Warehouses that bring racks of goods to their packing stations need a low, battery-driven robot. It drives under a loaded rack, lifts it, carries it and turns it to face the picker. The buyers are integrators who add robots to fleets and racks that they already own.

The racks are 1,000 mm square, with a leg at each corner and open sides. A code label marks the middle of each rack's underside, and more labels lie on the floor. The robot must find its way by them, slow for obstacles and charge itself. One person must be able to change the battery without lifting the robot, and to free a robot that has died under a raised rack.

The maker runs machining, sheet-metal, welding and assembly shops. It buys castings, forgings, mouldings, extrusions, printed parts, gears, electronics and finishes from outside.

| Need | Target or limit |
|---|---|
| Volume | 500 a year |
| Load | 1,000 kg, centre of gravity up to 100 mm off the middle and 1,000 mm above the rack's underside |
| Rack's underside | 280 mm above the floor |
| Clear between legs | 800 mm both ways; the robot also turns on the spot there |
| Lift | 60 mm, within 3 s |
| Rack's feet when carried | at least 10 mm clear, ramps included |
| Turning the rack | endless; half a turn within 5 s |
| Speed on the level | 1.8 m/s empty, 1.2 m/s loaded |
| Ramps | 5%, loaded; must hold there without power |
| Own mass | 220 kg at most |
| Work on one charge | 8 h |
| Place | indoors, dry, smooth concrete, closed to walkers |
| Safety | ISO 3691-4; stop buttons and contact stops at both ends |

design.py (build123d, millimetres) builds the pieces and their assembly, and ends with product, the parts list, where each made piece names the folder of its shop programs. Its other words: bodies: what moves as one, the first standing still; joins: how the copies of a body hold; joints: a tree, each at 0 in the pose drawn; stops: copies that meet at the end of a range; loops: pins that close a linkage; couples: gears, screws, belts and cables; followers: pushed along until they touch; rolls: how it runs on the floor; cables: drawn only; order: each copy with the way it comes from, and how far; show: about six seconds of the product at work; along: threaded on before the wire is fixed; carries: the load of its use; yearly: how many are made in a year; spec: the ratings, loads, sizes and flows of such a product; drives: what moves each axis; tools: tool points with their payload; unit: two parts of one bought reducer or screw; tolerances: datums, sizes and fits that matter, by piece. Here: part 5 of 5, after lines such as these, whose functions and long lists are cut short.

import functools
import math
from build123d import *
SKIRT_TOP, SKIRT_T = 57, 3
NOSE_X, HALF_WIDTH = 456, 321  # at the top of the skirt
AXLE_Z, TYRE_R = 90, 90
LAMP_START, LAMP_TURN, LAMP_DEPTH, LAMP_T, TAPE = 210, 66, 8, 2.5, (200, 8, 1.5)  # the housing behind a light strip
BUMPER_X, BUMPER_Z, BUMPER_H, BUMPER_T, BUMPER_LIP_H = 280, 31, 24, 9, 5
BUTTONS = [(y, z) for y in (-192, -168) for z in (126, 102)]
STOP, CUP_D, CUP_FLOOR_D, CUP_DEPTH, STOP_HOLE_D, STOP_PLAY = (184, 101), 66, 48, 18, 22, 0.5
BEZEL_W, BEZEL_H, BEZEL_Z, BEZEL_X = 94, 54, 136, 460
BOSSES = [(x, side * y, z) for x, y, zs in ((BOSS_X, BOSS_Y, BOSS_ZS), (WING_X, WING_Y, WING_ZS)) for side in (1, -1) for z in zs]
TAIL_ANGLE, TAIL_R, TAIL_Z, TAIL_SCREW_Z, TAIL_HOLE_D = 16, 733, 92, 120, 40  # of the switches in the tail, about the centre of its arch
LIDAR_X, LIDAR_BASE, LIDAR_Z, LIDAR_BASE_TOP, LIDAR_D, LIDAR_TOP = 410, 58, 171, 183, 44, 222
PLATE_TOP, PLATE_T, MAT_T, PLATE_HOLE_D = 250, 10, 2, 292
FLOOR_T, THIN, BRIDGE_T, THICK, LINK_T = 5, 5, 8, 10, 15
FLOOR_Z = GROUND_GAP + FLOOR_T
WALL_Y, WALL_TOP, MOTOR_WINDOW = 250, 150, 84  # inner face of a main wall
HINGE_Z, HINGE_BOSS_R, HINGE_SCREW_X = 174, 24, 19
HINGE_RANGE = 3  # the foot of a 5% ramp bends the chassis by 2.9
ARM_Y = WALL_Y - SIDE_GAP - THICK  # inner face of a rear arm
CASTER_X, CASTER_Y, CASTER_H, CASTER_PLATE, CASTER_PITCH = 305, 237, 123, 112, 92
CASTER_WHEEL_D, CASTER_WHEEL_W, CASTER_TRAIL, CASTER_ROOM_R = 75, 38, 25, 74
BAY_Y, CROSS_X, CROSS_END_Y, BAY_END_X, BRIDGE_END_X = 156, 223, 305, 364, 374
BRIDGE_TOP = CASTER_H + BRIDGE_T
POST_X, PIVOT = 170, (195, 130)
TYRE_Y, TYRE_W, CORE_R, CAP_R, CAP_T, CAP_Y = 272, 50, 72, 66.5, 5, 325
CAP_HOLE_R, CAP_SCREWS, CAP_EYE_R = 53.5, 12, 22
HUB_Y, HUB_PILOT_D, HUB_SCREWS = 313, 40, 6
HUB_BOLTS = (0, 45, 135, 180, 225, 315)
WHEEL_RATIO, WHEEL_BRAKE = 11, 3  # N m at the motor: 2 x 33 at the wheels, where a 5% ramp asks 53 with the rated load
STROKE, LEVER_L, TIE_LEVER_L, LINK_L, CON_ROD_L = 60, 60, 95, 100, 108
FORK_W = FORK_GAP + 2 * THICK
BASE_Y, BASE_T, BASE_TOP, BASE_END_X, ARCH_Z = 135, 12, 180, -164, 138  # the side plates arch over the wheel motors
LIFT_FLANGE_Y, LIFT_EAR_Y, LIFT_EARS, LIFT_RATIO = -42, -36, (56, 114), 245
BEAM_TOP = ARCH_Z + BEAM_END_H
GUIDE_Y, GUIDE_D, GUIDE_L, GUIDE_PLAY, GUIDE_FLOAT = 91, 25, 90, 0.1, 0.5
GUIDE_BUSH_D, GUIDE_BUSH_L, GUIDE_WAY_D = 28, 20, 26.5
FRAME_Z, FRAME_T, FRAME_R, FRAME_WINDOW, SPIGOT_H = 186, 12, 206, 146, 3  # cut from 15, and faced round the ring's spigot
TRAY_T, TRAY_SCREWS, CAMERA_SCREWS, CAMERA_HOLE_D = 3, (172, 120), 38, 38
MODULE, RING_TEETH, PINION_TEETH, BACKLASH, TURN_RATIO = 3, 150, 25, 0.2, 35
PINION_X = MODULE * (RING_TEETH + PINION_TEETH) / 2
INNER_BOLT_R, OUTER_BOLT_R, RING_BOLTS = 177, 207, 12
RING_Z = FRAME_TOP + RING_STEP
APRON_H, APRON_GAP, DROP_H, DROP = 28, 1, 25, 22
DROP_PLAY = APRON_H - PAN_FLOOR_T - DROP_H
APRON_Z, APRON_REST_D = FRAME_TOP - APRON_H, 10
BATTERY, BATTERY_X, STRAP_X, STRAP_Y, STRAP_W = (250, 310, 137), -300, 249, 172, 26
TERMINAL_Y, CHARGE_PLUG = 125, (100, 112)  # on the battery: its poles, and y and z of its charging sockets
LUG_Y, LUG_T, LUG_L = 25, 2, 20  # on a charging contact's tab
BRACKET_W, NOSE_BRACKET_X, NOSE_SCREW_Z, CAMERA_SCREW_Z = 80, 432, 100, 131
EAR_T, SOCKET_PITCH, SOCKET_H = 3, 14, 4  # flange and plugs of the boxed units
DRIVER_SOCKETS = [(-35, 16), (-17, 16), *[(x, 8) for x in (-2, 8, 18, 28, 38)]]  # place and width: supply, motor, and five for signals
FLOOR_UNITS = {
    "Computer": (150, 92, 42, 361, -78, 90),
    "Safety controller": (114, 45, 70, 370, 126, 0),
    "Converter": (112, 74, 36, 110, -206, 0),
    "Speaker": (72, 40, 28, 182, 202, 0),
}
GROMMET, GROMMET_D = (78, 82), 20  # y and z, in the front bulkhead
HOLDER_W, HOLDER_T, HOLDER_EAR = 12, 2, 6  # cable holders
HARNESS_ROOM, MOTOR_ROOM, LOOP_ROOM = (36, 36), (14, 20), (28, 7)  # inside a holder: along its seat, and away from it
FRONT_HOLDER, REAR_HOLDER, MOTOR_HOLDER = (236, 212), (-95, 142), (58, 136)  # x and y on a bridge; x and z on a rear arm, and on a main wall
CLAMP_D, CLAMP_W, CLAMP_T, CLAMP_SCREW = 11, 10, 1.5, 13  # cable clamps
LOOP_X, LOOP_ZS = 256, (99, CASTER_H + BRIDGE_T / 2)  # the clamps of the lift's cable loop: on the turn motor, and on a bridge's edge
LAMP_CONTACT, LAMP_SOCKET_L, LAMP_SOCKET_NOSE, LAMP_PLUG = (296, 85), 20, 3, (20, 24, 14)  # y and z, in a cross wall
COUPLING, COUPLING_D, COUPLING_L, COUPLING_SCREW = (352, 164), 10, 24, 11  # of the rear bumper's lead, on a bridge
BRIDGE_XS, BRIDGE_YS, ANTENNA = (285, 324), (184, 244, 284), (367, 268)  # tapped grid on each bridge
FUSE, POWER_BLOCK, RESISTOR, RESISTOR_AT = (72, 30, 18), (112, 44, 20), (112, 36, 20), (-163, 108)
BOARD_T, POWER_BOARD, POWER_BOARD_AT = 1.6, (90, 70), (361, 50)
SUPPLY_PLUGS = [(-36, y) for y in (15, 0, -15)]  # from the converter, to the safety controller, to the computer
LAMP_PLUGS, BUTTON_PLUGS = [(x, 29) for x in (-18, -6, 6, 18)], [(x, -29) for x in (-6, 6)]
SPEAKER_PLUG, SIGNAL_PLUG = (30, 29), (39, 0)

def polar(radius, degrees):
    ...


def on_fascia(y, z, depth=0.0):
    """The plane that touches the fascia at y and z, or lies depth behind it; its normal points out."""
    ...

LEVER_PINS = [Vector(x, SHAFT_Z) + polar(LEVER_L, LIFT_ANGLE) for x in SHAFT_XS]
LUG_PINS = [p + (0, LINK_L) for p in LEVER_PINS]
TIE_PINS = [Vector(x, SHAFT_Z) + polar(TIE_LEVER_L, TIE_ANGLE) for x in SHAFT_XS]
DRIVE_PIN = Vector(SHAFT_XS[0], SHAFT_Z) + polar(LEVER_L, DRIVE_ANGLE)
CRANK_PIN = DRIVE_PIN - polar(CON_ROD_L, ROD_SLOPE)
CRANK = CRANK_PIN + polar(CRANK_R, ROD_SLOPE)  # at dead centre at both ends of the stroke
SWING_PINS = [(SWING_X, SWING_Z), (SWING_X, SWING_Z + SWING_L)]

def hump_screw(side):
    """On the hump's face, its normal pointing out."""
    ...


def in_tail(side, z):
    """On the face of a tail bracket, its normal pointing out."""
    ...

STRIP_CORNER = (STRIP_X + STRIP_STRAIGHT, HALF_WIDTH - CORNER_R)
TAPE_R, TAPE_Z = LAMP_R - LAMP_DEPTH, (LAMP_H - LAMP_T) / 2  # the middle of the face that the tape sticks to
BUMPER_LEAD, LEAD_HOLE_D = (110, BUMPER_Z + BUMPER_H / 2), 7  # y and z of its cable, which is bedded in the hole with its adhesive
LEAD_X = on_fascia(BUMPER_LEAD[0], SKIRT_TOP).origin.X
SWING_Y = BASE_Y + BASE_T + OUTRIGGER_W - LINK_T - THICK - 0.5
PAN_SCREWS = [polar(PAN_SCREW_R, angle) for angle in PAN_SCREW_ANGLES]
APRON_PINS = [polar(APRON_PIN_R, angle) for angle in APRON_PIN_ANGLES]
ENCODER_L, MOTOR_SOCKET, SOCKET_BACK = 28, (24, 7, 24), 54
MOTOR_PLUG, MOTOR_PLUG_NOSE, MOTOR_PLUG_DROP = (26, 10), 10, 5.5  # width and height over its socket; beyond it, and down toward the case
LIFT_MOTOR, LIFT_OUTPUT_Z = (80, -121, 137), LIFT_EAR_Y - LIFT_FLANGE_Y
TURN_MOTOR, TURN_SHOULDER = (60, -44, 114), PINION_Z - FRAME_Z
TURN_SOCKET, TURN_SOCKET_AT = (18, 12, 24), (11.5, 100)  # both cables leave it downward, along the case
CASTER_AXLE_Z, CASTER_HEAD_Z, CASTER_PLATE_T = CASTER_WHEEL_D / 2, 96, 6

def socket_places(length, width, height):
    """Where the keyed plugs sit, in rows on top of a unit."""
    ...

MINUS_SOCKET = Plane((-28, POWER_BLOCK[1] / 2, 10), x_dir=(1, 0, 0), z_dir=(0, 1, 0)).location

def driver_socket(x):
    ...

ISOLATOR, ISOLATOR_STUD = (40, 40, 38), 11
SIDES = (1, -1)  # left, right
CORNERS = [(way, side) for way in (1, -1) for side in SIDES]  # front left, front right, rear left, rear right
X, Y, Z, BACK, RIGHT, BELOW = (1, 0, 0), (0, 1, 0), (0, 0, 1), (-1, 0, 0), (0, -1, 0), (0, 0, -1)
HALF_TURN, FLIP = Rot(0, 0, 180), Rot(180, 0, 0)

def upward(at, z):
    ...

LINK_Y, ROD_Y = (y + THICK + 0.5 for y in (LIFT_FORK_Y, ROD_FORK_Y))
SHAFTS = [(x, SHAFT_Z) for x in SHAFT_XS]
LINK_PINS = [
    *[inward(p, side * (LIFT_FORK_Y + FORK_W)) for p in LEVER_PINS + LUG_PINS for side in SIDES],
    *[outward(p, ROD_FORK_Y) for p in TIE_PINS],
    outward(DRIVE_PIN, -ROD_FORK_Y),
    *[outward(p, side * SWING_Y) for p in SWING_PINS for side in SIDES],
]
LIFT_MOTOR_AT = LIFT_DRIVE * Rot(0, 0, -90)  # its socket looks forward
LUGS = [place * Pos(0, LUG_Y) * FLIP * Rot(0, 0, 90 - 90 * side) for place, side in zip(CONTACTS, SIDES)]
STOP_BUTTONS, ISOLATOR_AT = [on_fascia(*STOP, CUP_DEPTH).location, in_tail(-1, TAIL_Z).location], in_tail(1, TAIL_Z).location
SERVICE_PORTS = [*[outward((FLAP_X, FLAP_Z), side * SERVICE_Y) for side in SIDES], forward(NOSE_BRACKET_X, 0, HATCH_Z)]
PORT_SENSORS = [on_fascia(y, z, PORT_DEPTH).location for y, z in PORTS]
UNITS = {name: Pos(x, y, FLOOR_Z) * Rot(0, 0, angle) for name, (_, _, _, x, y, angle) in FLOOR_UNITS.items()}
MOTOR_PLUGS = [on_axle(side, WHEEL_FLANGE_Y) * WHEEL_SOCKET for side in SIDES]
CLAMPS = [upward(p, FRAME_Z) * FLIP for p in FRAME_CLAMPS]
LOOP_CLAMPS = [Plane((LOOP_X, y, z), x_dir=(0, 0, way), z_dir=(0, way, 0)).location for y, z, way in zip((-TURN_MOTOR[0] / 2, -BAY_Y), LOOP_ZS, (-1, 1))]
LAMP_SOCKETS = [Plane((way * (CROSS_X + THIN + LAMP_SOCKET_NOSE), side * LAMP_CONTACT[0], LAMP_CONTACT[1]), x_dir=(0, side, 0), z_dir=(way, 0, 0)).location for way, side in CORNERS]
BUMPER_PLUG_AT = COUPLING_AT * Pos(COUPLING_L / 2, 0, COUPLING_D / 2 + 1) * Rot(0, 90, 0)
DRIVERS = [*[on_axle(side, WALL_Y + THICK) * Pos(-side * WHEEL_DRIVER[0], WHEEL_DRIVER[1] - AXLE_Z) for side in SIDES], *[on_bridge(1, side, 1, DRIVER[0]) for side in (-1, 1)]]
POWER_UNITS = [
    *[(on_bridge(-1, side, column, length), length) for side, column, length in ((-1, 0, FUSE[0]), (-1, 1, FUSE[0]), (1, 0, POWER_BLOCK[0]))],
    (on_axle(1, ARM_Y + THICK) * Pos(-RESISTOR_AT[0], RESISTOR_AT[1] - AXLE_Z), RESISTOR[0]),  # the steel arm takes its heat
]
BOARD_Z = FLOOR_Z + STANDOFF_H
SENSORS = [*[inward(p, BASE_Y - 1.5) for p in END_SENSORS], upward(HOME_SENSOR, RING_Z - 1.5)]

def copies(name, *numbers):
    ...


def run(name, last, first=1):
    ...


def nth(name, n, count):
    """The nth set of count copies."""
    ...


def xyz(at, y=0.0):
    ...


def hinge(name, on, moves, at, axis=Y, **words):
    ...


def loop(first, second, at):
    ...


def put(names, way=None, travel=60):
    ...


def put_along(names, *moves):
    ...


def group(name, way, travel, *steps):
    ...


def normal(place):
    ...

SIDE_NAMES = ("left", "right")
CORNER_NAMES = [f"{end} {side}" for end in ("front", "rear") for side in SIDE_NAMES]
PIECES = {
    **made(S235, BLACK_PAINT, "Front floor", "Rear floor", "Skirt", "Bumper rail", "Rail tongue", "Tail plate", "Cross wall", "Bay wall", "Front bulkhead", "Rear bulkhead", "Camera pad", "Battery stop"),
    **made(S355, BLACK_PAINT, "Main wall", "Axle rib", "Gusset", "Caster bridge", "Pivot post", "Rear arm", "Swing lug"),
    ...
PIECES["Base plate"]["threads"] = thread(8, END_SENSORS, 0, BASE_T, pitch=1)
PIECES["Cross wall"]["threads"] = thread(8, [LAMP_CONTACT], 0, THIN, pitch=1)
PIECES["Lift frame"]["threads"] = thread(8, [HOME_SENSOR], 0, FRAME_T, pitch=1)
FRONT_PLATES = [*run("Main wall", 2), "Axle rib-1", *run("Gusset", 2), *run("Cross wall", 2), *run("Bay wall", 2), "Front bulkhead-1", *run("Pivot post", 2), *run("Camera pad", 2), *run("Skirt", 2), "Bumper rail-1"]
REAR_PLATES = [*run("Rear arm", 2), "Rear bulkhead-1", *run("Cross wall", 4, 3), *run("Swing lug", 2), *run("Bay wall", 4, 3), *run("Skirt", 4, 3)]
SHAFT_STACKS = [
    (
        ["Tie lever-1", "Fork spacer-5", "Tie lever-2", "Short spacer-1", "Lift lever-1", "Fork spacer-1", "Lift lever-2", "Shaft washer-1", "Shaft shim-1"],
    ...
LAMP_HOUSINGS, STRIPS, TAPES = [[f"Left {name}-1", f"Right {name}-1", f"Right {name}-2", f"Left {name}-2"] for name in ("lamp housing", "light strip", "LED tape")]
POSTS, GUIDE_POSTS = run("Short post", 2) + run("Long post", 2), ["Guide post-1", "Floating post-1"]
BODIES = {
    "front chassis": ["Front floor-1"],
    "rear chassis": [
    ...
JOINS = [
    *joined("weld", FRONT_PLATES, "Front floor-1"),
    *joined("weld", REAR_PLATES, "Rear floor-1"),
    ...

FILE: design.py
JOINTS = [
    hinge("chassis hinge", "front chassis", "rear chassis", (0, 0, HINGE_Z), range=[-HINGE_RANGE, HINGE_RANGE]),
    hinge("base pivot", "front chassis", "lift base", xyz(PIVOT)),
    *[hinge(f"{name} swing link", "rear chassis", f"{name} swing link", xyz(SWING_PINS[0], side * (SWING_Y + FORK_W / 2))) for name, side in zip(SIDE_NAMES, SIDES)],
    hinge("crank", "lift base", "crank", xyz(CRANK, LIFT_EAR_Y), range=[0, 180], after={"chassis hinge": 0}),
    hinge("lift rotor", "lift base", "lift rotor", xyz(CRANK, BASE_Y)),
    hinge("con rod", "crank", "con rod", xyz(CRANK_PIN, -ROD_Y - LINK_T / 2)),
    hinge("front rocker", "lift base", "front rocker", xyz(SHAFTS[0])),
    hinge("rear rocker", "lift base", "rear rocker", xyz(SHAFTS[1])),
    hinge("tie rod", "front rocker", "tie rod", xyz(TIE_PINS[0], ROD_Y + LINK_T / 2)),
    *[hinge(f"{name} link", name.split()[0] + " rocker", f"{name} link", xyz(LEVER_PINS[way < 0], side * (LINK_Y + LINK_T / 2))) for name, (way, side) in zip(CORNER_NAMES, CORNERS)],
    # half a turn of the crank drives this slide through the stroke of 60, from dead centre to dead centre
    {"name": "lift", "type": "slide", "on": "lift base", "moves": "lift frame", "at": [0, GUIDE_Y, BEAM_TOP - GUIDE_BUSH_L / 2], "axis": list(Z)},
    {"name": "drop apron", "type": "slide", "on": "lift frame", "moves": "drop apron", "at": [*APRON_PINS[0], APRON_Z + DROP_H], "axis": list(Z), "range": [-DROP, DROP_PLAY], "after": {"crank": 180}},
    hinge("turntable", "lift frame", "turntable", (0, 0, RING_Z), Z),
    hinge("pinion", "lift frame", "pinion", (PINION_X, 0, FRAME_Z), Z),
    hinge("turn rotor", "lift frame", "turn rotor", (PINION_X, 0, FRAME_Z + TURN_MOTOR[1]), Z),
    *[hinge(f"{name} wheel", "front chassis", f"{name} wheel", (0, side * (TYRE_Y + TYRE_W / 2), AXLE_Z)) for name, side in zip(SIDE_NAMES, SIDES)],
    *[hinge(f"{name} rotor", "front chassis", f"{name} rotor", (0, side * ARM_Y, AXLE_Z)) for name, side in zip(SIDE_NAMES, SIDES)],
    *[hinge(f"{name} swivel", name.split()[0] + " chassis", f"{name} fork", (way * CASTER_X, side * CASTER_Y, CASTER_HEAD_Z), Z) for name, (way, side) in zip(CORNER_NAMES, CORNERS)],
    *[hinge(f"{name} caster", f"{name} fork", f"{name} caster", (way * CASTER_X - CASTER_TRAIL, side * CASTER_Y, CASTER_AXLE_Z)) for name, (way, side) in zip(CORNER_NAMES, CORNERS)],
]
LOOPS = [
    *[loop(f"{name} swing link", "lift base", xyz(SWING_PINS[1], side * (SWING_Y + FORK_W / 2))) for name, side in zip(SIDE_NAMES, SIDES)],
    loop("con rod", "front rocker", xyz(DRIVE_PIN, -ROD_Y - LINK_T / 2)),
    loop("tie rod", "rear rocker", xyz(TIE_PINS[1], ROD_Y + LINK_T / 2)),
    *[loop(f"{name} link", "lift frame", xyz(LUG_PINS[way < 0], side * (LINK_Y + LINK_T / 2))) for name, (way, side) in zip(CORNER_NAMES, CORNERS)],
]


def bushed(name, bushes, way, travel):
    """A link gets its bushes on the press, and then goes in."""
    return group(name.lower(), way, travel, put(name), put(bushes, Y, 20))


def each_side(name, count, travel, first=1, turn=1):
    """count copies from the left, and as many from the right."""
    return [put(run(name, first + (k + 1) * count - 1, first + k * count), (0, turn * side, 0), travel) for k, side in enumerate(SIDES)]


def caster_steps(*numbers):
    return [*[put([f"{name}-{n}" for name in ("Caster plate", "Caster fork", "Caster wheels")], BELOW, 130) for n in numbers], *[put(run(name, 4 * numbers[1], 4 * numbers[0] - 3), BELOW, 125) for name in ("Caster washer", "Caster screw")]]


def pinned(*numbers, clips=BACK):
    return [*[put(f"Link pin-{n}", [-v for v in normal(LINK_PINS[n - 1])], 45) for n in numbers], put(copies("Pin clip", *numbers), clips, 25)]


def panel_mounted(switch, nut, place):
    return [put(switch, normal(place), 40), put(nut, [-v for v in normal(place)], 30)]


def wheel_steps(n, side):
    out = (0, side, 0)
    return [
        *group(f"wheel drive {n}", out, 170, put([f"Wheel {name}-{n}" for name in ("motor", "rotor", "reducer", "hub")]), put(f"Wheel bracket-{n}", (0, -side, 0), 165), put(nth("Reducer screw", n, len(HUB_BOLTS)), (0, -side, 0), 25)),
        put(nth("Bracket dowel", n, 2), out, 25),
        put(nth("Bracket screw", n, 4), out, 25),
        *group(f"wheel {n}", out, 60, put(f"Wheel core-{n}"), {"put": [f"Tyre-{n}"], "in_place": "poured"}),
        put(nth("Wheel screw", n, HUB_SCREWS), out, 25),
        put(f"Wheel cap-{n}", out, 20),
        put(nth("Cap screw", n, CAP_SCREWS), out, 15),
    ]


def shaft_steps(n, middle):
    stacks = [put(name, (0, side, 0), 110) for side, stack in zip(SIDES, SHAFT_STACKS[n - 1]) for name in stack]
    return group(f"rocker {n}", BELOW, 80, put(f"Cross shaft-{n}"), put(middle, Y, 245), *stacks)


def side_plate_steps(n, name, side):
    out, inside = (0, side, 0), (0, -side, 0)
    return group(
        name.lower(), out, 100, put(f"{name}-1"), put(nth("Shaft bush", n, 2), inside, 20), put(f"Pivot bush-{n}", out, 20),
        *bushed(f"Outrigger-{n}", [f"Swing bush-{n}"], out, 20), put(nth("Outrigger screw", n, 3), inside, 35), put(nth("Outrigger dowel", n, 2), inside, 25),
    )


def shell_steps(n, name, way):
    """The shell gets its posts and lamps, and slides on."""
    lamps = [step for k in (2 * n - 1, 2 * n) for step in group(f"lamp {k}", BELOW, 50, put(LAMP_HOUSINGS[k - 1]), put(TAPES[k - 1], (way, (-1) ** (k + 1), 0), 20), put(STRIPS[k - 1], Z, 30), put(f"Lamp plug-{k}", Z, 20))]
    studs = [put(nth(piece, n, 2), (-way, 0, 0), 15) for piece in ("Post insert", "Ball stud")]
    return group(name.lower(), (way, 0, 0), 480, put(f"{name}-1"), put(POSTS[2 * n - 2 : 2 * n], BELOW, 170), *studs, *lamps)


LIFT_STEPS = [
    put("Lift frame-1"),
    put(run("Frame lug", 8), BELOW, 20),
    put(GUIDE_POSTS, BELOW, 20),
    put(run("Guide washer", 2), Z, 10),
    put(run("Guide screw", 2), Z, 30),
    put(run("Lift buffer", 2), BELOW, 125),
    put("Proximity sensor-3", BELOW, 25),
    put("Sensor nut-3", BELOW, 20),
    put("Camera tray-1", BELOW, 20),
    put(run("Tray screw", 4), BELOW, 20),
    put("Well-1", Z, 30),
    put("Rack camera-1", Z, 90),
    put(run("Well screw", 4), Z, 60),
    put([f"Turn {name}-1" for name in ("motor", "rotor", "reducer", "output")], BELOW, 60),
    put(run("Turn screw", 4), Z, 40),
    put(run("Cable clamp", 2), BELOW, 10),
    put(run("Clamp screw", 2), BELOW, 15),
    put("Loop clamp-1", RIGHT, 15),
    put("Loop screw-1", RIGHT, 15),
    *[step for n in range(1, 5) for step in bushed(f"Lift link-{n}", copies("Link bush", n, n + 4), BELOW, 50)],
    *pinned(5, 6, 7, 8),
    *shaft_steps(1, "Front spacer-1"),
    *shaft_steps(2, "Rear spacer-1"),
    *pinned(1, 2, 3, 4),
    *group("tie rod", BACK, 400, put("Tie rod-1"), put(run("Tie bush", 2), Y, 20)),
    *pinned(9, 10),
    *bushed("Con rod-1", ["Crank bush-1", "Rod bush-1"], BACK, 40),
    *pinned(11),
    *group("beam", BELOW, 130, put("Cross beam-1"), put(run("Guide bush", 2), Z, 55)),
    *group(
        "lift drive", BELOW, 160, put([f"Lift {name}-1" for name in ("motor", "rotor", "reducer", "output")]),
        *group("crank", RIGHT, 20, put("Crank-1"), put("Crank dowel-1", Y, 20)), put(run("Crank screw", 4), RIGHT, 30),
    ),
    put(run("Crank pin", 2), RIGHT, 40),
    put("Crank web-1", RIGHT, 20),
    put(run("Crank pin screw", 2), RIGHT, 65),
    *group("crank housing", RIGHT, 80, put("Crank housing-1"), put(["Needle cage-1", "Needle race-1"], Y, 75)),
    *side_plate_steps(2, "Drive plate", -1),
    *side_plate_steps(1, "Base plate", 1),
    *each_side("Base screw", 4, 30),
    *each_side("Base dowel", 2, 25),
    put(run("Housing screw", 4), RIGHT, 135),
    put(run("Housing dowel", 2), RIGHT, 25),
]

ORDER = [
    put("Front floor-1"),
    *[put(name, Z, 190) for name in FRONT_PLATES],
    put(run("Caster bridge", 2), Z, 60),
    *caster_steps(1, 2),
    *group(
        "rear chassis", BACK, 150, put("Rear floor-1"), *[put(name, Z, 190) for name in REAR_PLATES], put(run("Caster bridge", 4, 3), Z, 60),
        *each_side("Hinge bush", 1, 20), *each_side("Lug bush", 1, 20, turn=-1), *caster_steps(3, 4),
    ),
    put(run("Hinge shim", 2), Z, 50),
    *each_side("Hinge pin", 1, 30),
    *each_side("Hinge screw", 2, 20),
    *each_side("Hinge buffer", 1, 20, turn=-1),
    *each_side("Buffer sleeve", 1, 25, turn=-1),
    *each_side("Buffer screw", 1, 35, turn=-1),
    *wheel_steps(1, 1),
    *wheel_steps(2, -1),
    put([f"{name}-1" for name in FLOOR_UNITS], Z, 170),
    put(run("Unit screw", 8), Z, 170),
    put("Floor camera-1", BELOW, 90),
    put(run("Unit screw", 10, 9), BELOW, 15),
    put("Grommet-1", BACK, 15),
    put(run("Standoff", 4), Z, 30),
    put("Power board-1", Z, 30),
    put(run("Board screw", 4), Z, 30),
    put(run("Stud socket", 2), X, 12),
    put(run("Stud socket", 4, 3), BACK, 12),
    *[put(run(name, 2 * n, 2 * n - 1), (way * out, 0, 0), 22) for name, out in (("Lamp socket", 1), ("Lamp nut", -1)) for n, way in ((1, 1), (2, -1))],
    put(run("Motor plug", 2), Z, 20),
    put(run("Plug screw", 4), Z, 20),
    put([*run("Cable holder", 4), *run("Motor cable holder", 2), "Loop clamp-2"], Z, 60),
    *each_side("Motor holder screw", 1, 30, turn=-1),
    put("Loop screw-2", Y, 15),
    put(["Bumper socket-1", "Bumper plug-1"], Z, 30),
    put("Coupling screw-1", Z, 20),
    put(run("Holder screw", 2), Z, 50),
    *each_side("Holder screw", 1, 60, 3, -1),
    *each_side("Driver", 1, 10),
    *each_side("Driver screw", 2, 15),
    put([*run("Driver", 4, 3), "Contactor-1", "Fuse-1", "Power block-1", "Braking resistor-1", *run("Antenna", 2)], Z, 60),
    put(run("Driver screw", 8, 5) + run("Power screw", 6), Z, 60),
    put(run("Power screw", 8, 7), Y, 15),
    *group("lift", Z, 200, *LIFT_STEPS),
    put(run("Pivot shim", 2), Z, 50),
    *each_side("Pivot pin", 1, 30),
    *each_side("Hinge screw", 2, 20, 5),
    put(run("Swing link", 4), Z, 130),
    *pinned(12, 13, 14, 15, clips=Z),
    *[put_along([f"{name}-{n}"], (0, out, 0), (0, 0, 160)) for name, out in (("Proximity sensor", 46), ("Sensor nut", 29)) for n in (1, 2)],
    put(run("Tail bracket", 2), Z, 110),
    put(run("Tail foot screw", 4), Z, 20),
    *panel_mounted("Stop button-2", "Stop nut-2", STOP_BUTTONS[1]),
    put_along(["Isolator-1"], *[Plane(ISOLATOR_AT).from_local_coords(move) - ISOLATOR_AT.position for move in ((0, 0, -21), (75, 0, 0), (0, 130, 0))]),
    put("Isolator nut-1", normal(ISOLATOR_AT), 25),
    put("Battery-1", BACK, 300),
    *group("strap", Z, 60, put("Battery strap-1"), put(run("Strap pad", 2), BELOW, 10)),
    put(run("Strap screw", 2), Z, 50),
    *group(
        "tail", BACK, 210, put("Tail plate-1"), put(["Bumper rail-2", *run("Battery stop", 2)], Z, 40), put(run("Rail tongue", 2), Z, 30), put("Bumper-2", BACK, 190),
        *group("charging plug", Z, 30, put("Charge block-1"), put(run("Charge contact", 2), BACK, 10), put(run("Contact screw", 4), BACK, 20), put(run("Cable lug", 2), X, 10), put(run("Lug screw", 2), X, 10)),
        put(run("Block screw", 2), BELOW, 20),
    ),
    put(run("Tail screw", 4), Z, 20),
    *each_side("Service bracket", 1, 20),
    *each_side("Service screw", 2, 15),
    *panel_mounted("Supply socket-1", "Service nut-1", SERVICE_PORTS[0]),
    *panel_mounted("Release socket-1", "Service nut-2", SERVICE_PORTS[1]),
    put(run("Apron rest", 4), Z, 15),
    *group("guard", Z, 80, put("Gear pan-1"), put("Lift apron-1", BELOW, 10), put("Drop apron-1", BELOW, 35), put(run("Apron pin", 4), BELOW, 35), put(run("Apron screw", 4), Z, 40)),
    put(run("Pan screw", len(PAN_SCREWS)), Z, 45),
    put(["Inner ring-1", "Outer ring-1"], Z, 50),
    put(run("Ring screw", RING_BOLTS), Z, 40),
    put("Key-1", X, 10),
    put("Pinion-1", Z, 35),
    put("Pinion washer-1", Z, 10),
    put("Pinion screw-1", Z, 20),
    put("Pinion guard-1", Z, 45),
    put(run("Guard screw", 2), Z, 45),
    *group("sensor head", Z, 80, put("Nose bracket-1"), put("Obstacle camera-1", X, 10), put(run("Camera screw", 2), BACK, 12), *panel_mounted("Network socket-1", "Service nut-3", SERVICE_PORTS[2])),
    *[put_along([f"Nose screw-{n}"], (12, 0, 0), (0, 35 * side, 0), (0, 0, 100)) for n, side in enumerate(SIDES, 1)],
    put("Bumper-1", X, 190),
    *group(
        "fascia", Z, 180, put("Fascia-1"), put("Camera window-1", BACK, 20), put("Lower cover-1", X, 10), put(run("Fascia bracket", 2) + run("Wing bracket", 2), BACK, 20), put(run("Fascia screw", len(BOSSES)), BACK, 15),
        *[step for switch, nut, at in zip(["Power button-1", *run("Button", 3)], run("Button nut", 4), BUTTONS) for step in panel_mounted(switch, nut, on_fascia(*at).location)],
        *panel_mounted("Stop button-1", "Stop nut-1", STOP_BUTTONS[0]),
        *[step for n, place in enumerate(PORT_SENSORS, 1) for step in panel_mounted(f"Port sensor-{n}", f"Port nut-{n}", place)],
    ),
    put(run("Foot screw", 2) + run("Wing screw", 2), Z, 140),
    *shell_steps(1, "Front shell", 1),
    *shell_steps(2, "Rear shell", -1),
    put(run("Hump screw", 2), normal(hump_screw(1).location), 15),
    *[put(f"Shell screw-{n}", in_tail(side, TAIL_Z).z_dir, 15) for n, side in enumerate(SIDES, 1)],
    *each_side("Side flap", 1, 10),
    put("Lidar-1", Z, 10),
    put(run("Lidar screw", 2), Z, 20),
    put("Lift plate-1", Z, 20),
    put(run("Plate screw", RING_BOLTS), Z, 35),
    put("Mat-1", Z, 10),
]

# ---------------------------------------------------------------- harness
# An end is the body and the place of a plug, whose z points along the cable.
FRONT, REAR, BASE, LIFTED = "front chassis", "rear chassis", "lift base", "lift frame"
BATTERY_D, WHEEL_SUPPLY_D, LIFT_SUPPLY_D, SUPPLY_D, MOTOR_D, BUS_D, SIGNAL_D, WIRE_D = 10, 12, 10, 7, 13, 5, 4, 3
TURN_MOTOR_D, TURN_ENCODER_D = 7, 6
LANES = [(228, 152), (216, 151), (209, 148), (209, 154), (210, 158), (216, 157), (204, 152), (221, 157), (204, 147), (204, 157)]  # y and z, beside the hinge
LANE_XS = [REAR_HOLDER[0], -35, 35, 135, FRONT_HOLDER[0]]
LOOP_YS = [place.position.Y + normal(place)[1] * (HOLDER_T + LOOP_ROOM[1] / 2) for place in LOOP_CLAMPS]
LOOP_R, LOOP_LANES = (LOOP_YS[0] - LOOP_YS[1]) / 2, [LOOP_X + x for x in (-10, -3, 7, 12)]  # turn motor, its encoder, rack camera, home sensor


def plug(body, point, way):
    return body, Plane(tuple(point), z_dir=way).location


def sockets(body, place, size):
    return [(body, place * p * Pos(0, 0, SOCKET_H)) for p in socket_places(*size[:3])]


def motor_plug(body, place, motor, across=0):
    frame, top, length = motor
    return body, place * Pos(across, frame / 2 - 1 + MOTOR_SOCKET[1], top - length + SOCKET_BACK) * Rot(-90, 0, 0)


def board_plug(at):
    return FRONT, upward(Vector(POWER_BOARD_AT) + at, BOARD_Z + BOARD_T)


def behind(body, place, depth):
    return body, place * Pos(0, 0, -depth) * FLIP


def pole(side, way, across=0):
    """On the battery's plus (right) or minus (left)."""
    return plug(REAR, Vector(BATTERY_X, side * TERMINAL_Y + across, FLOOR_Z + BATTERY[2] + 9) + Vector(way) * 15, way)


def cable(d, start, *way):
    """From a plug through points to a plug. A point rides on the half that it lies in, unless it names its body; a clamp also gives the way."""
    *points, (body, end) = way
    held = lambda body, place: [body, list(place.position), list(normal(place))]
    through = [held(*p) if len(p) == 2 else [p[3] if len(p) > 3 else FRONT if p[0] > 0 else REAR, list(p[:3])] for p in points]
    return {"d": d, "finish": "orange rubber" if d >= SUPPLY_D else "black rubber", "through": [held(*start), *through, held(body, end * FLIP)]}


def over_hinge(side, lane, first=0, last=5):
    """From a rear holder, under the aprons and close to the hinge's axis, to a front holder."""
    y, z = LANES[lane]
    return [(x, side * y, z) for x in LANE_XS[first:last]]


def clamped(n, aside=0):
    """In a cable clamp under the lift frame."""
    return plug(LIFTED, (CLAMPS[n] * Pos(0, aside, CLAMP_D / 2 + CLAMP_T)).position, X)


def held_down(side, off_wall):
    """In the holder on a main wall, where a wheel motor's cable has passed under the aprons' edge."""
    return plug(FRONT, (MOTOR_HOLDER[0], side * (WALL_Y - off_wall), MOTOR_HOLDER[1]), X)


def lift_loop(lane):
    """Down through the clamp on the turn motor, round a half circle that rolls with the lift, and up through the clamp on the bridge."""
    x, start = LOOP_LANES[lane], LOOP_ZS[0] - HOLDER_W / 2
    centre = Vector(sum(LOOP_YS) / 2, start)
    bight = [(x, *tuple(centre + polar(LOOP_R, angle))[:2], body) for angle, body in ((-45, LIFTED), (-90, FRONT), (-135, FRONT))]
    return [plug(LIFTED, (x, LOOP_YS[0], start), BELOW), *bight, plug(FRONT, (x, LOOP_YS[1], start), Z), plug(FRONT, (x, LOOP_YS[1], LOOP_ZS[1] + HOLDER_W / 2), Z)]


def lamp_lead(way, side):
    """From the end of a tape, over the end of its housing, to its plug."""
    body, x, y, z = FRONT if way > 0 else REAR, LAMP_START + 0.5, side * (STRIP_CORNER[1] + TAPE_R + TAPE[2]), SKIRT_TOP + TAPE_Z
    bend, back = (LAMP_CONTACT[1] + 2 - z) / 2, (-way, 0, 0)
    bight = [(way * (x + out), y, z + bend + up) for out, up in (polar(bend, angle) for angle in (225, 180, 135))]
    return cable(WIRE_D, plug(body, (way * x, y, z), back), *bight, plug(body, (way * x, y, z + 2 * bend), (way, 0, 0)), plug(body, (way * (CROSS_X + THIN + LAMP_SOCKET_NOSE), y, z + 2 * bend), back))


FUSE_AT, BLOCK_AT, RESISTOR_SOCKETS = [sockets(REAR, place, size) for (place, _), size in zip(POWER_UNITS[1:], (FUSE, POWER_BLOCK, RESISTOR))]
COMPUTER, SAFETY, CONVERTER, SPEAKER = [sockets(FRONT, UNITS[name], FLOOR_UNITS[name]) for name in ("Computer", "Safety controller", "Converter", "Speaker")]
LEFT_DRIVER, RIGHT_DRIVER, TURN_DRIVER, LIFT_DRIVER = [[(FRONT, place * driver_socket(x) * Pos(0, 0, SOCKET_H)) for x, _ in DRIVER_SOCKETS] for place in DRIVERS]
CONTACTOR = [(REAR, POWER_UNITS[0][0] * Pos(way * 11, -way * 4, 52) * Rot(90 * way, 0, 0)) for way in (-1, 1)]
ISOLATOR_STUDS = [(REAR, ISOLATOR_AT * Pos(way * ISOLATOR_STUD, ISOLATOR[1] / 2 + 4, -28) * Rot(-90, 0, 0)) for way in (1, -1)]
# power and encoder
LEFT_MOTOR, RIGHT_MOTOR = [[(FRONT, place * Pos(side * x, 1.5, MOTOR_SOCKET[2] / 2 + MOTOR_PLUG_NOSE)) for x in (5, -8)] for side, place in zip(SIDES, MOTOR_PLUGS)]
TURN_PLUGS = [plug(LIFTED, (x, LOOP_YS[0], FRAME_Z + TURN_MOTOR[1] - TURN_MOTOR[2] + TURN_SOCKET_AT[1] - TURN_SOCKET[2] / 2), BELOW) for x in LOOP_LANES[:2]]
LIFT_PLUGS = [motor_plug(BASE, LIFT_MOTOR_AT, LIFT_MOTOR, x) for x in (5, -7)]
LAMPS = [behind(FRONT if way > 0 else REAR, place, LAMP_SOCKET_L) for (way, _), place in zip(CORNERS, LAMP_SOCKETS)]
BUMPER_ENDS = [(REAR, BUMPER_PLUG_AT * Pos(0, 0, COUPLING_L)), behind(REAR, BUMPER_PLUG_AT, COUPLING_L)]  # of its plug, and of its socket
LAMP_AT, BUTTON_AT, SUPPLY_AT = [[board_plug(p) for p in plugs] for plugs in (LAMP_PLUGS, BUTTON_PLUGS, SUPPLY_PLUGS)]
BUTTON_BACKS = [behind(FRONT, on_fascia(y, z).location, 28) for y, z in BUTTONS]
STOP_PLUGS = [(body, place * Pos(0, STOP_HOLE_D / 2, -22) * Rot(-90, 0, 0)) for body, place in zip((FRONT, REAR), STOP_BUTTONS)]

CABLES = [
    # 48 V
    cable(BATTERY_D, pole(-1, RIGHT), (-308, -173, 181), (-319, -193, 171), FUSE_AT[2]),
    cable(BATTERY_D, FUSE_AT[1], (-321, -217, 166), (-309, -222, 179), CONTACTOR[0]),
    cable(BATTERY_D, CONTACTOR[1], (-250, -190, 180), (-259, -57, 200), (-259, 103, 196), (-279, 178, 190), BLOCK_AT[0]),
    cable(BATTERY_D, pole(1, Y), (-318, 175, 170), (-381, 184, 148), ISOLATOR_STUDS[0]),
    cable(BATTERY_D, ISOLATOR_STUDS[1], (-383, 205, 137), (-356, 205, 150), (REAR, POWER_UNITS[2][0] * MINUS_SOCKET * Pos(0, 0, SOCKET_H))),
    cable(SUPPLY_D, BLOCK_AT[5], (-264, 268, 173), (-216, 274, 169), (-178, 290, 120), RESISTOR_SOCKETS[3]),
    cable(WHEEL_SUPPLY_D, BLOCK_AT[3], (-269, 241, 172), (-226, 240, 197), (-138, 228, 154), *over_hinge(1, 0, 0, 3), (86, 238, 160), (154, 265, 157), (189, 274, 128), LEFT_DRIVER[0]),
    cable(LIFT_SUPPLY_D, BLOCK_AT[2], (-268, 226, 171), (-243, 223, 187), (-162, 215, 158), *over_hinge(1, 1, 0, 4), (240, 204, 149), LIFT_DRIVER[0]),
    cable(WHEEL_SUPPLY_D, BLOCK_AT[6], (-293, 184, 188), (-273, -1, 189), (-251, -151, 202), (-207, -218, 174), (-151, -228, 155), *over_hinge(-1, 0, 0, 3), (80, -243, 157), (117, -269, 138), RIGHT_DRIVER[0]),
    cable(SUPPLY_D, BLOCK_AT[1], (-268, 188, 189), (-251, 95, 189), (-242, -20, 187), (-226, -138, 197), (-209, -207, 163), (-146, -220, 149), *over_hinge(-1, 1), (247, -222, 153), (274, -265, 148), TURN_DRIVER[0]),
    cable(BUS_D, pole(-1, X, -8), (-245, -140, 177), (-196, -201, 157), (-154, -214, 153), *over_hinge(-1, 2, 0, 3), (83, -210, 128), CONVERTER[6]),
    cable(BUS_D, behind(REAR, SERVICE_PORTS[0], 28), (-113, 245, 201), (-190, 247, 196), (-255, 255, 179), BLOCK_AT[4]),
    cable(BUS_D, BLOCK_AT[7], (-300, 204, 178), (-299, 149, 203), (-284, -1, 189), (-261, -131, 195), (-215, -198, 178), (-146, -209, 159), *over_hinge(-1, 3, 0, 3), (95, -209, 138), CONVERTER[7]),
    *[cable(BUS_D, (REAR, lug * Pos(LUG_L, 0, 4) * Rot(0, 90, 0)), (-434, -side * 88, 112), plug(REAR, (BATTERY_X - BATTERY[0] / 2 - 6, -side * CHARGE_PLUG[0], FLOOR_Z + CHARGE_PLUG[1] - 8), BELOW)) for lug, side in zip(LUGS, SIDES)],
    cable(WIRE_D, (REAR, ISOLATOR_AT * Pos(0, ISOLATOR[1] / 2, -12) * Rot(-90, 0, 0)), (-398, 173, 150), (-346, 162, 165), (-332, 137, 175), pole(1, BACK)),
    # motors with their brakes and encoders
    cable(MOTOR_D, LEFT_MOTOR[0], (14, 228, 138), held_down(1, 9), (116, 239, 152), (171, 271, 129), LEFT_DRIVER[1]),
    cable(BUS_D, LEFT_MOTOR[1], (21, 218, 137), held_down(1, 19), (105, 233, 130), (146, 262, 128), LEFT_DRIVER[2]),
    cable(MOTOR_D, RIGHT_MOTOR[0], (20, -231, 138), held_down(-1, 9), (97, -243, 145), (122, -256, 144), (139, -271, 126), RIGHT_DRIVER[1]),
    cable(BUS_D, RIGHT_MOTOR[1], (21, -218, 137), held_down(-1, 19), (120, -234, 134), (155, -262, 131), RIGHT_DRIVER[2]),
    cable(MOTOR_D, LIFT_PLUGS[0], (165, 178, 100), (203, 214, 132), (235, 217, 144), LIFT_DRIVER[1]),
    cable(BUS_D, LIFT_PLUGS[1], (153, 179, 108), (182, 228, 121), (237, 226, 146), LIFT_DRIVER[2]),
    # What rides on the lift runs in chain cable, for a bend of 7.5 diameters. Its loop keeps a radius of 57 through the stroke: 8 of the thickest.
    cable(TURN_MOTOR_D, TURN_PLUGS[0], *lift_loop(0), (247, -168, 160), (265, -238, 142), (274, -247, 145), TURN_DRIVER[1]),
    cable(TURN_ENCODER_D, TURN_PLUGS[1], *lift_loop(1), (254, -160, 152), (263, -199, 151), (271, -210, 147), TURN_DRIVER[4]),
    cable(WIRE_D, behind(LIFTED, SENSORS[2], 30), (204, -32, 160, LIFTED), (203, -47, 167, LIFTED), (212, -50, 177, LIFTED), clamped(1, 2.5), (259, -44, 165, LIFTED), (269, -37, 130, LIFTED), *lift_loop(3), (268, -162, 147), (272, -187, 146), TURN_DRIVER[6]),
    cable(SIGNAL_D, plug(LIFTED, (CAMERA_HOLE_D / 2 - 1, 0, FRAME_Z - 20), X), (90, 1, 172, LIFTED), clamped(0), (195, -13, 179, LIFTED), (202, -34, 179, LIFTED), clamped(1, -2.5), (255, -41, 165, LIFTED), (264, -37, 134, LIFTED), *lift_loop(2), (278, -146, 151), (308, -139, 142), (331, -135, 110), COMPUTER[9]),
    # the lift's end sensors
    cable(WIRE_D, behind(BASE, SENSORS[0], 30), (152, 186, 61), (170, 232, 105), (225, 250, 141), (262, 249, 145), LIFT_DRIVER[4]),
    cable(WIRE_D, behind(BASE, SENSORS[1], 30), (158, 185, 113), (185, 226, 131), (230, 240, 142), LIFT_DRIVER[3]),
    # 24 V
    cable(BUS_D, CONVERTER[11], (174, -192, 121), (237, -198, 141), (268, -175, 152), (302, -111, 135), (325, -51, 138), (324, 28, 123), (325, 63, 92), SUPPLY_AT[0]),
    cable(BUS_D, SUPPLY_AT[1], (332, 60, 106), (336, 95, 128), SAFETY[0]),
    cable(BUS_D, SUPPLY_AT[2], (327, 27, 89), (335, -5, 102), COMPUTER[17]),
    cable(BUS_D, board_plug(SIGNAL_PLUG), (398, 38, 88), (388, -2, 102), COMPUTER[8]),
    cable(WIRE_D, SPEAKER[2], (200, 197, 121), (240, 196, 149), (271, 173, 153), (314, 116, 149), (377, 87, 115), board_plug(SPEAKER_PLUG)),
    cable(WIRE_D, LAMPS[0], (195, 296, 96), (200, 288, 130), (217, 247, 154), (236, 222, 163), (276, 187, 169), (316, 124, 150), (337, 88, 109), LAMP_AT[0]),
    cable(WIRE_D, LAMPS[1], (197, -299, 95), (202, -288, 130), (218, -241, 142), (229, -228, 162), (274, -190, 163), (319, -92, 146), (352, 9, 128), (355, 67, 98), LAMP_AT[1]),
    cable(WIRE_D, LAMPS[2], (-196, 293, 96), (-205, 278, 129), (-210, 252, 156), (-180, 226, 171), (-135, 221, 163), *over_hinge(1, 7), (266, 179, 165), (315, 122, 159), (364, 93, 112), LAMP_AT[2]),
    cable(WIRE_D, LAMPS[3], (-187, -291, 103), (-190, -275, 138), (-193, -252, 160), (-175, -227, 170), (-127, -217, 161), *over_hinge(-1, 4), (278, -206, 161), (317, -75, 155), (376, -6, 125), (383, 61, 96), LAMP_AT[3]),
    *[lamp_lead(*corner) for corner in CORNERS],
    cable(WIRE_D, BUTTON_BACKS[1], (387, -169, 102), (402, -70, 112), (392, -8, 110), (359, 15, 85), BUTTON_AT[0]),
    cable(WIRE_D, BUTTON_BACKS[2], (391, -146, 125), (408, -71, 115), (396, -6, 114), (370, 15, 85), BUTTON_AT[1]),
    cable(WIRE_D, BUTTON_BACKS[0], (381, -173, 133), (338, -159, 144), (288, -175, 152), (238, -204, 139), (169, -200, 110), CONVERTER[10]),
    # stop circuit, bus and service
    cable(WIRE_D, BUTTON_BACKS[3], (393, -146, 99), (410, -71, 109), (412, 10, 128), (394, 84, 150), (367, 128, 135), SAFETY[8]),
    cable(SIGNAL_D, STOP_PLUGS[0], (394, 169, 128), (399, 146, 131), SAFETY[11]),
    cable(SIGNAL_D, STOP_PLUGS[1], (-383, -187, 139), (-335, -172, 152), (-248, -191, 163), (-149, -198, 160), *over_hinge(-1, 9), (261, -196, 165), (319, -64, 151), (364, 59, 157), SAFETY[2]),
    cable(SIGNAL_D, plug(FRONT, (LEAD_X, *BUMPER_LEAD), BACK), (431, 109, 55), (437, 107, 110), (420, 112, 119), SAFETY[5]),
    cable(SIGNAL_D, plug(REAR, (-LEAD_X, -BUMPER_LEAD[0], BUMPER_LEAD[1]), X), (-432, -119, 48), (-432, -156, 85), (-410, -160, 127), BUMPER_ENDS[0]),
    cable(SIGNAL_D, BUMPER_ENDS[1], (-296, -170, 135), (-260, -189, 142), (-205, -214, 140), (-150, -210, 138), *over_hinge(-1, 8), (260, -157, 165), (310, -63, 156), (350, 54, 150), SAFETY[1]),
    cable(SIGNAL_D, (REAR, POWER_UNITS[0][0] * Pos(0, -21, 22) * Rot(90, 0, 0)), (-228, -212, 152), (-142, -202, 149), *over_hinge(-1, 6), (255, -205, 161), (345, -55, 143), (373, 16, 141), SAFETY[3]),

    cable(SIGNAL_D, plug(FRONT, (LIDAR_X - 10, 4, LIDAR_Z), BELOW), (398, 27, 149), (392, 90, 135), SAFETY[4]),
    cable(BUS_D, SAFETY[6], (321, 141, 138), (276, 177, 166), (261, 226, 158), (268, 253, 152), LIFT_DRIVER[5]),
    cable(BUS_D, SAFETY[7], (344, 114, 146), (341, 48, 155), (340, -82, 151), (303, -182, 168), (270, -208, 156), (274, -220, 150), TURN_DRIVER[3]),
    cable(BUS_D, LIFT_DRIVER[6], (243, 263, 152), (198, 279, 154), (162, 284, 136), LEFT_DRIVER[3]),
    cable(BUS_D, TURN_DRIVER[2], (259, -243, 160), (208, -265, 145), RIGHT_DRIVER[5]),
    cable(SIGNAL_D, SAFETY[10], (398, 116, 138), (408, 49, 132), (398, -17, 124), (387, -35, 99), COMPUTER[7]),
    cable(WIRE_D, behind(REAR, SERVICE_PORTS[1], 28), (-108, -247, 204), (-132, -231, 192), (-128, -222, 164), *over_hinge(-1, 7), (287, -215, 166), (350, -73, 163), (378, 71, 154), (376, 125, 129), SAFETY[9]),
    # to the computer
    cable(WIRE_D, SPEAKER[1], (192, 186, 118), (237, 199, 155), (263, 171, 150), (320, 70, 139), (334, -14, 127), (336, -48, 99), COMPUTER[15]),
    cable(SIGNAL_D, pole(-1, X, 4), (-238, -136, 178), (-178, -193, 190), (-173, -213, 167), *over_hinge(-1, 5), (278, -195, 154), (314, -132, 147), (334, -127, 103), COMPUTER[10]),
    cable(SIGNAL_D, plug(FRONT, (0, 14.5, 92), Y), (8, 50, 75), (42, 68, 42), (140, 68, 38), (245, 70, 45), *[(x, *GROMMET) for x in (292, 316)], (339, 54, 105), (342, -10, 115), (338, -34, 95), COMPUTER[16]),
    cable(SIGNAL_D, plug(FRONT, (NOSE_BRACKET_X + 6, -34, BEZEL_Z), RIGHT), (424, -58, 133), (388, -64, 105), COMPUTER[5]),
    cable(BUS_D, plug(FRONT, (LIDAR_X - 10, -4, LIDAR_Z), BELOW), (394, -34, 144), (385, -75, 112), COMPUTER[4]),
    cable(BUS_D, behind(FRONT, SERVICE_PORTS[2], 28), (383, 1, 87), (374, -22, 109), (382, -46, 96), COMPUTER[6]),
    cable(WIRE_D, behind(FRONT, PORT_SENSORS[0], 22), (393, -121, 108), COMPUTER[1]),
    cable(WIRE_D, behind(FRONT, PORT_SENSORS[1], 22), (399, 107, 121), (414, 40, 120), (411, -60, 122), (387, -91, 101), COMPUTER[3]),
    cable(WIRE_D, plug(FRONT, (ANTENNA[0], ANTENNA[1] - 10, BRIDGE_TOP + 4), RIGHT), (365, 235, 141), (362, 160, 146), (357, 60, 138), (347, -41, 121), (338, -62, 95), COMPUTER[14]),
    cable(WIRE_D, plug(FRONT, (ANTENNA[0], 10 - ANTENNA[1], BRIDGE_TOP + 4), Y), (365, -235, 141), (360, -165, 138), (342, -112, 108), COMPUTER[11]),
]

PAYLOAD, LIFT_TORQUE = 1000, 470
product = {
    "name": "Under-rack lifting mobile robot",
    "yearly": 500,
    "pieces": PIECES,
    "bodies": BODIES,
    "joins": JOINS,
    # The lift's base is screwed together first, on a fixture that holds the side plates' bushes in line, with the crank's housing pushed
    #   against the beam; its dowels' holes are then reamed through both pieces.
    "tolerances": {"together": [["Drive plate", "Crank housing"], *[[plate, piece] for plate in ("Drive plate", "Base plate") for piece in ("Outrigger", "Cross beam")]]},
    "joints": JOINTS,
    "stops": [
        *[{"joint": "chassis hinge", "at": way * HINGE_RANGE, "between": ["Rear arm-1", "Hinge buffer-1"]} for way in (1, -1)],
        {"joint": "drop apron", "at": -DROP, "between": ["Drop apron-1", "Apron pin-1"]},
        {"joint": "drop apron", "at": DROP_PLAY, "between": ["Drop apron-1", "Lift apron-1"]},
    ],
    "followers": [{"joint": "drop apron", "between": ["Drop apron-1", "Apron rest-1"], "toward": -1}],
    "loops": LOOPS,
    "couples": [
        *[{"follows": f"{name} rotor", "drive": f"{name} wheel", "ratio": WHEEL_RATIO, "between": [f"Wheel rotor-{n}", f"Wheel hub-{n}"], "unit": True} for n, name in enumerate(SIDE_NAMES, 1)],
        {"follows": "lift rotor", "drive": "crank", "ratio": LIFT_RATIO, "between": ["Lift rotor-1", "Lift output-1"], "unit": True},
        {"follows": "pinion", "drive": "turntable", "ratio": -RING_TEETH / PINION_TEETH, "between": ["Pinion-1", "Outer ring-1"]},
        {"follows": "turn rotor", "drive": "pinion", "ratio": TURN_RATIO, "between": ["Turn rotor-1", "Turn output-1"], "unit": True},
    ],
    "rolls": {"along": list(X), "wheels": [*[[f"{name} wheel", f"Tyre-{n}"] for n, name in enumerate(SIDE_NAMES, 1)], *[[f"{name} caster", f"Caster wheels-{n}"] for n, name in enumerate(CORNER_NAMES, 1)]]},
    "drives": [
        *[{"joint": f"{name} wheel", "by": [f"Wheel motor-{n}", f"Wheel rotor-{n}"], "rated": 40, "peak": 99, "speed": 1360, "brake": True} for n, name in enumerate(SIDE_NAMES, 1)],
        {"joint": "crank", "by": ["Lift motor-1", "Lift rotor-1"], "rated": LIFT_TORQUE, "peak": 900, "speed": 73, "brake": True},
        {"joint": "turntable", "by": ["Turn motor-1", "Turn rotor-1"], "rated": 225, "peak": 500, "speed": 86, "brake": True},
    ],
    "tools": [{"on": "Mat-1", "at": [0, 0, PLATE_TOP], "payload_kg": PAYLOAD}],
    "carries": [{"on": ["Mat-1"], "newtons": 9.81 * PAYLOAD}],
    # Rails: 48 V, 80 A and 160 A peak, in leads of 25 mm2: from the battery's plus through the fuse (100 A) and the contactor (150 A) to
    #   the power block, and back through the isolator (150 A). Wheels and turntable draw 61 A together; the lift runs at a standstill.
    #   48 V, 6 A from the battery's auxiliary port to the converter; 24 V, 10 A from there to the power board, which feeds computer,
    #   safety controller, LED tapes, buttons and speaker. The power button switches the converter.
    #   48 V, 10 A from the supply socket, when a rescue pack is plugged in: through a fuse and two diodes in the power block to the
    #   drivers, and to the converter's second input (2 x 1 mm2 each).
    # From the block, each behind a slow fuse of its own: Driver-1 and -2, left and right wheel, 25 A and 60 A for 3 s (40 A, 2 x 6 mm2);
    #   Driver-4, lift, 20 A (30 A, 2 x 4 mm2); Driver-3, turntable, 11 A, and the braking resistor (15 A, 2 x 1.5 mm2 each).
    # Wheel and lift motors have a cable of 4 x 4 mm2 with a pair for the brake, and one for the encoder; the turn motor has one of
    #   4 x 1 mm2, and one for encoder and brake. Each driver's 24 V output holds its motor's brake open, so all four close without power.
    # The charging contacts, 30 A, are dead until the BMS sees a charger; the isolator's auxiliary contact shuts the BMS's other ports.
    # Lift end sensors: inputs of Driver-4. Turntable home sensor: an input of Driver-3.
    # Both stop buttons and both bumpers: two-channel inputs of the safety controller. It has all four motors brake, watches their ramps,
    #   and drops STO, the brakes and the contactor at a standstill, or after 3.5 s at the latest (stop category 1). Its bus cables carry
    #   STO, speeds, lift position, CAN and 24 V to Driver-4, -1 and to Driver-3, -2. The rear bumper's lead parts at a plug on a bridge.
    # Speeds, which it holds: lift down, 2.14 m/s and 1 m/s2, a stop in 2.1 s; lift off its lower end, 1.5 m/s and 0.5 m/s2, a stop in 3 s;
    #   loaded on a ramp, 0.5 m/s and 0.2 m/s2, a stop in 2.5 s. If the power fails, the wheels' brakes stop 1190 kg with 0.76 to 0.81 m/s2.
    # Reset button: a monitored input of the safety controller. A trip stays latched until it is pressed and let go; the computer can't reset.
    # Gates of the closed zone: their controller keeps sending fail-safe telegrams over Wi-Fi, which the computer only passes on. After 0.5 s
    #   without one the safety controller stops the robot (category 1); the gates stay locked for 7 s. A reset at the gate comes the same way.
    # The lidar's scan goes to the computer, which slows for what it sees; its field output has the safety controller stop the motors
    #   under power (category 2).
    # A dead robot: with the rescue pack in the supply socket, a pendant in the network socket drives the lift off its dead centre and
    #   down, at a quarter of its speed; the braking resistor takes the rack's 0.6 kJ. If Driver-4 has failed, the front shell comes off
    #   under the rack, and the lift motor is plugged into a spare. The pendant's brake button, plugged into the release socket, holds STO
    #   and opens the wheels' brakes for pushing, only as long as it is pressed.
    # Three cameras, two port sensors, two antennas, the network socket, the speaker's RS485 and the battery's CAN: the computer.
    #   Start and mode buttons and the lamps: the computer, through the power board.
    "cables": CABLES,
    "order": ORDER,
    "show": [
        {"move": {"roll": 500}, "seconds": 1.5},
        {"move": {"crank": 180, "chassis hinge": 0}, "seconds": 2},
        {"move": {"turntable": 180}, "seconds": 2},
        {"move": {"roll": 0}, "seconds": 1.5},
        {"move": {"crank": 0, "chassis hinge": 0}, "seconds": 1.5},
    ],
    "spec": {
        "size": [2 * (NOSE_X + BUMPER_T), 2 * (HALF_WIDTH + BUMPER_T), PLATE_TOP],
        "grams": 180000,
        "work": [{"drive": "crank", "by": "motor", "out": "lift", "travel": STROKE, "newtons": 9.81 * PAYLOAD, "rated": 1000 * LIFT_TORQUE}],
        "volts": 48,
        "run_hours": 8,
    },
}
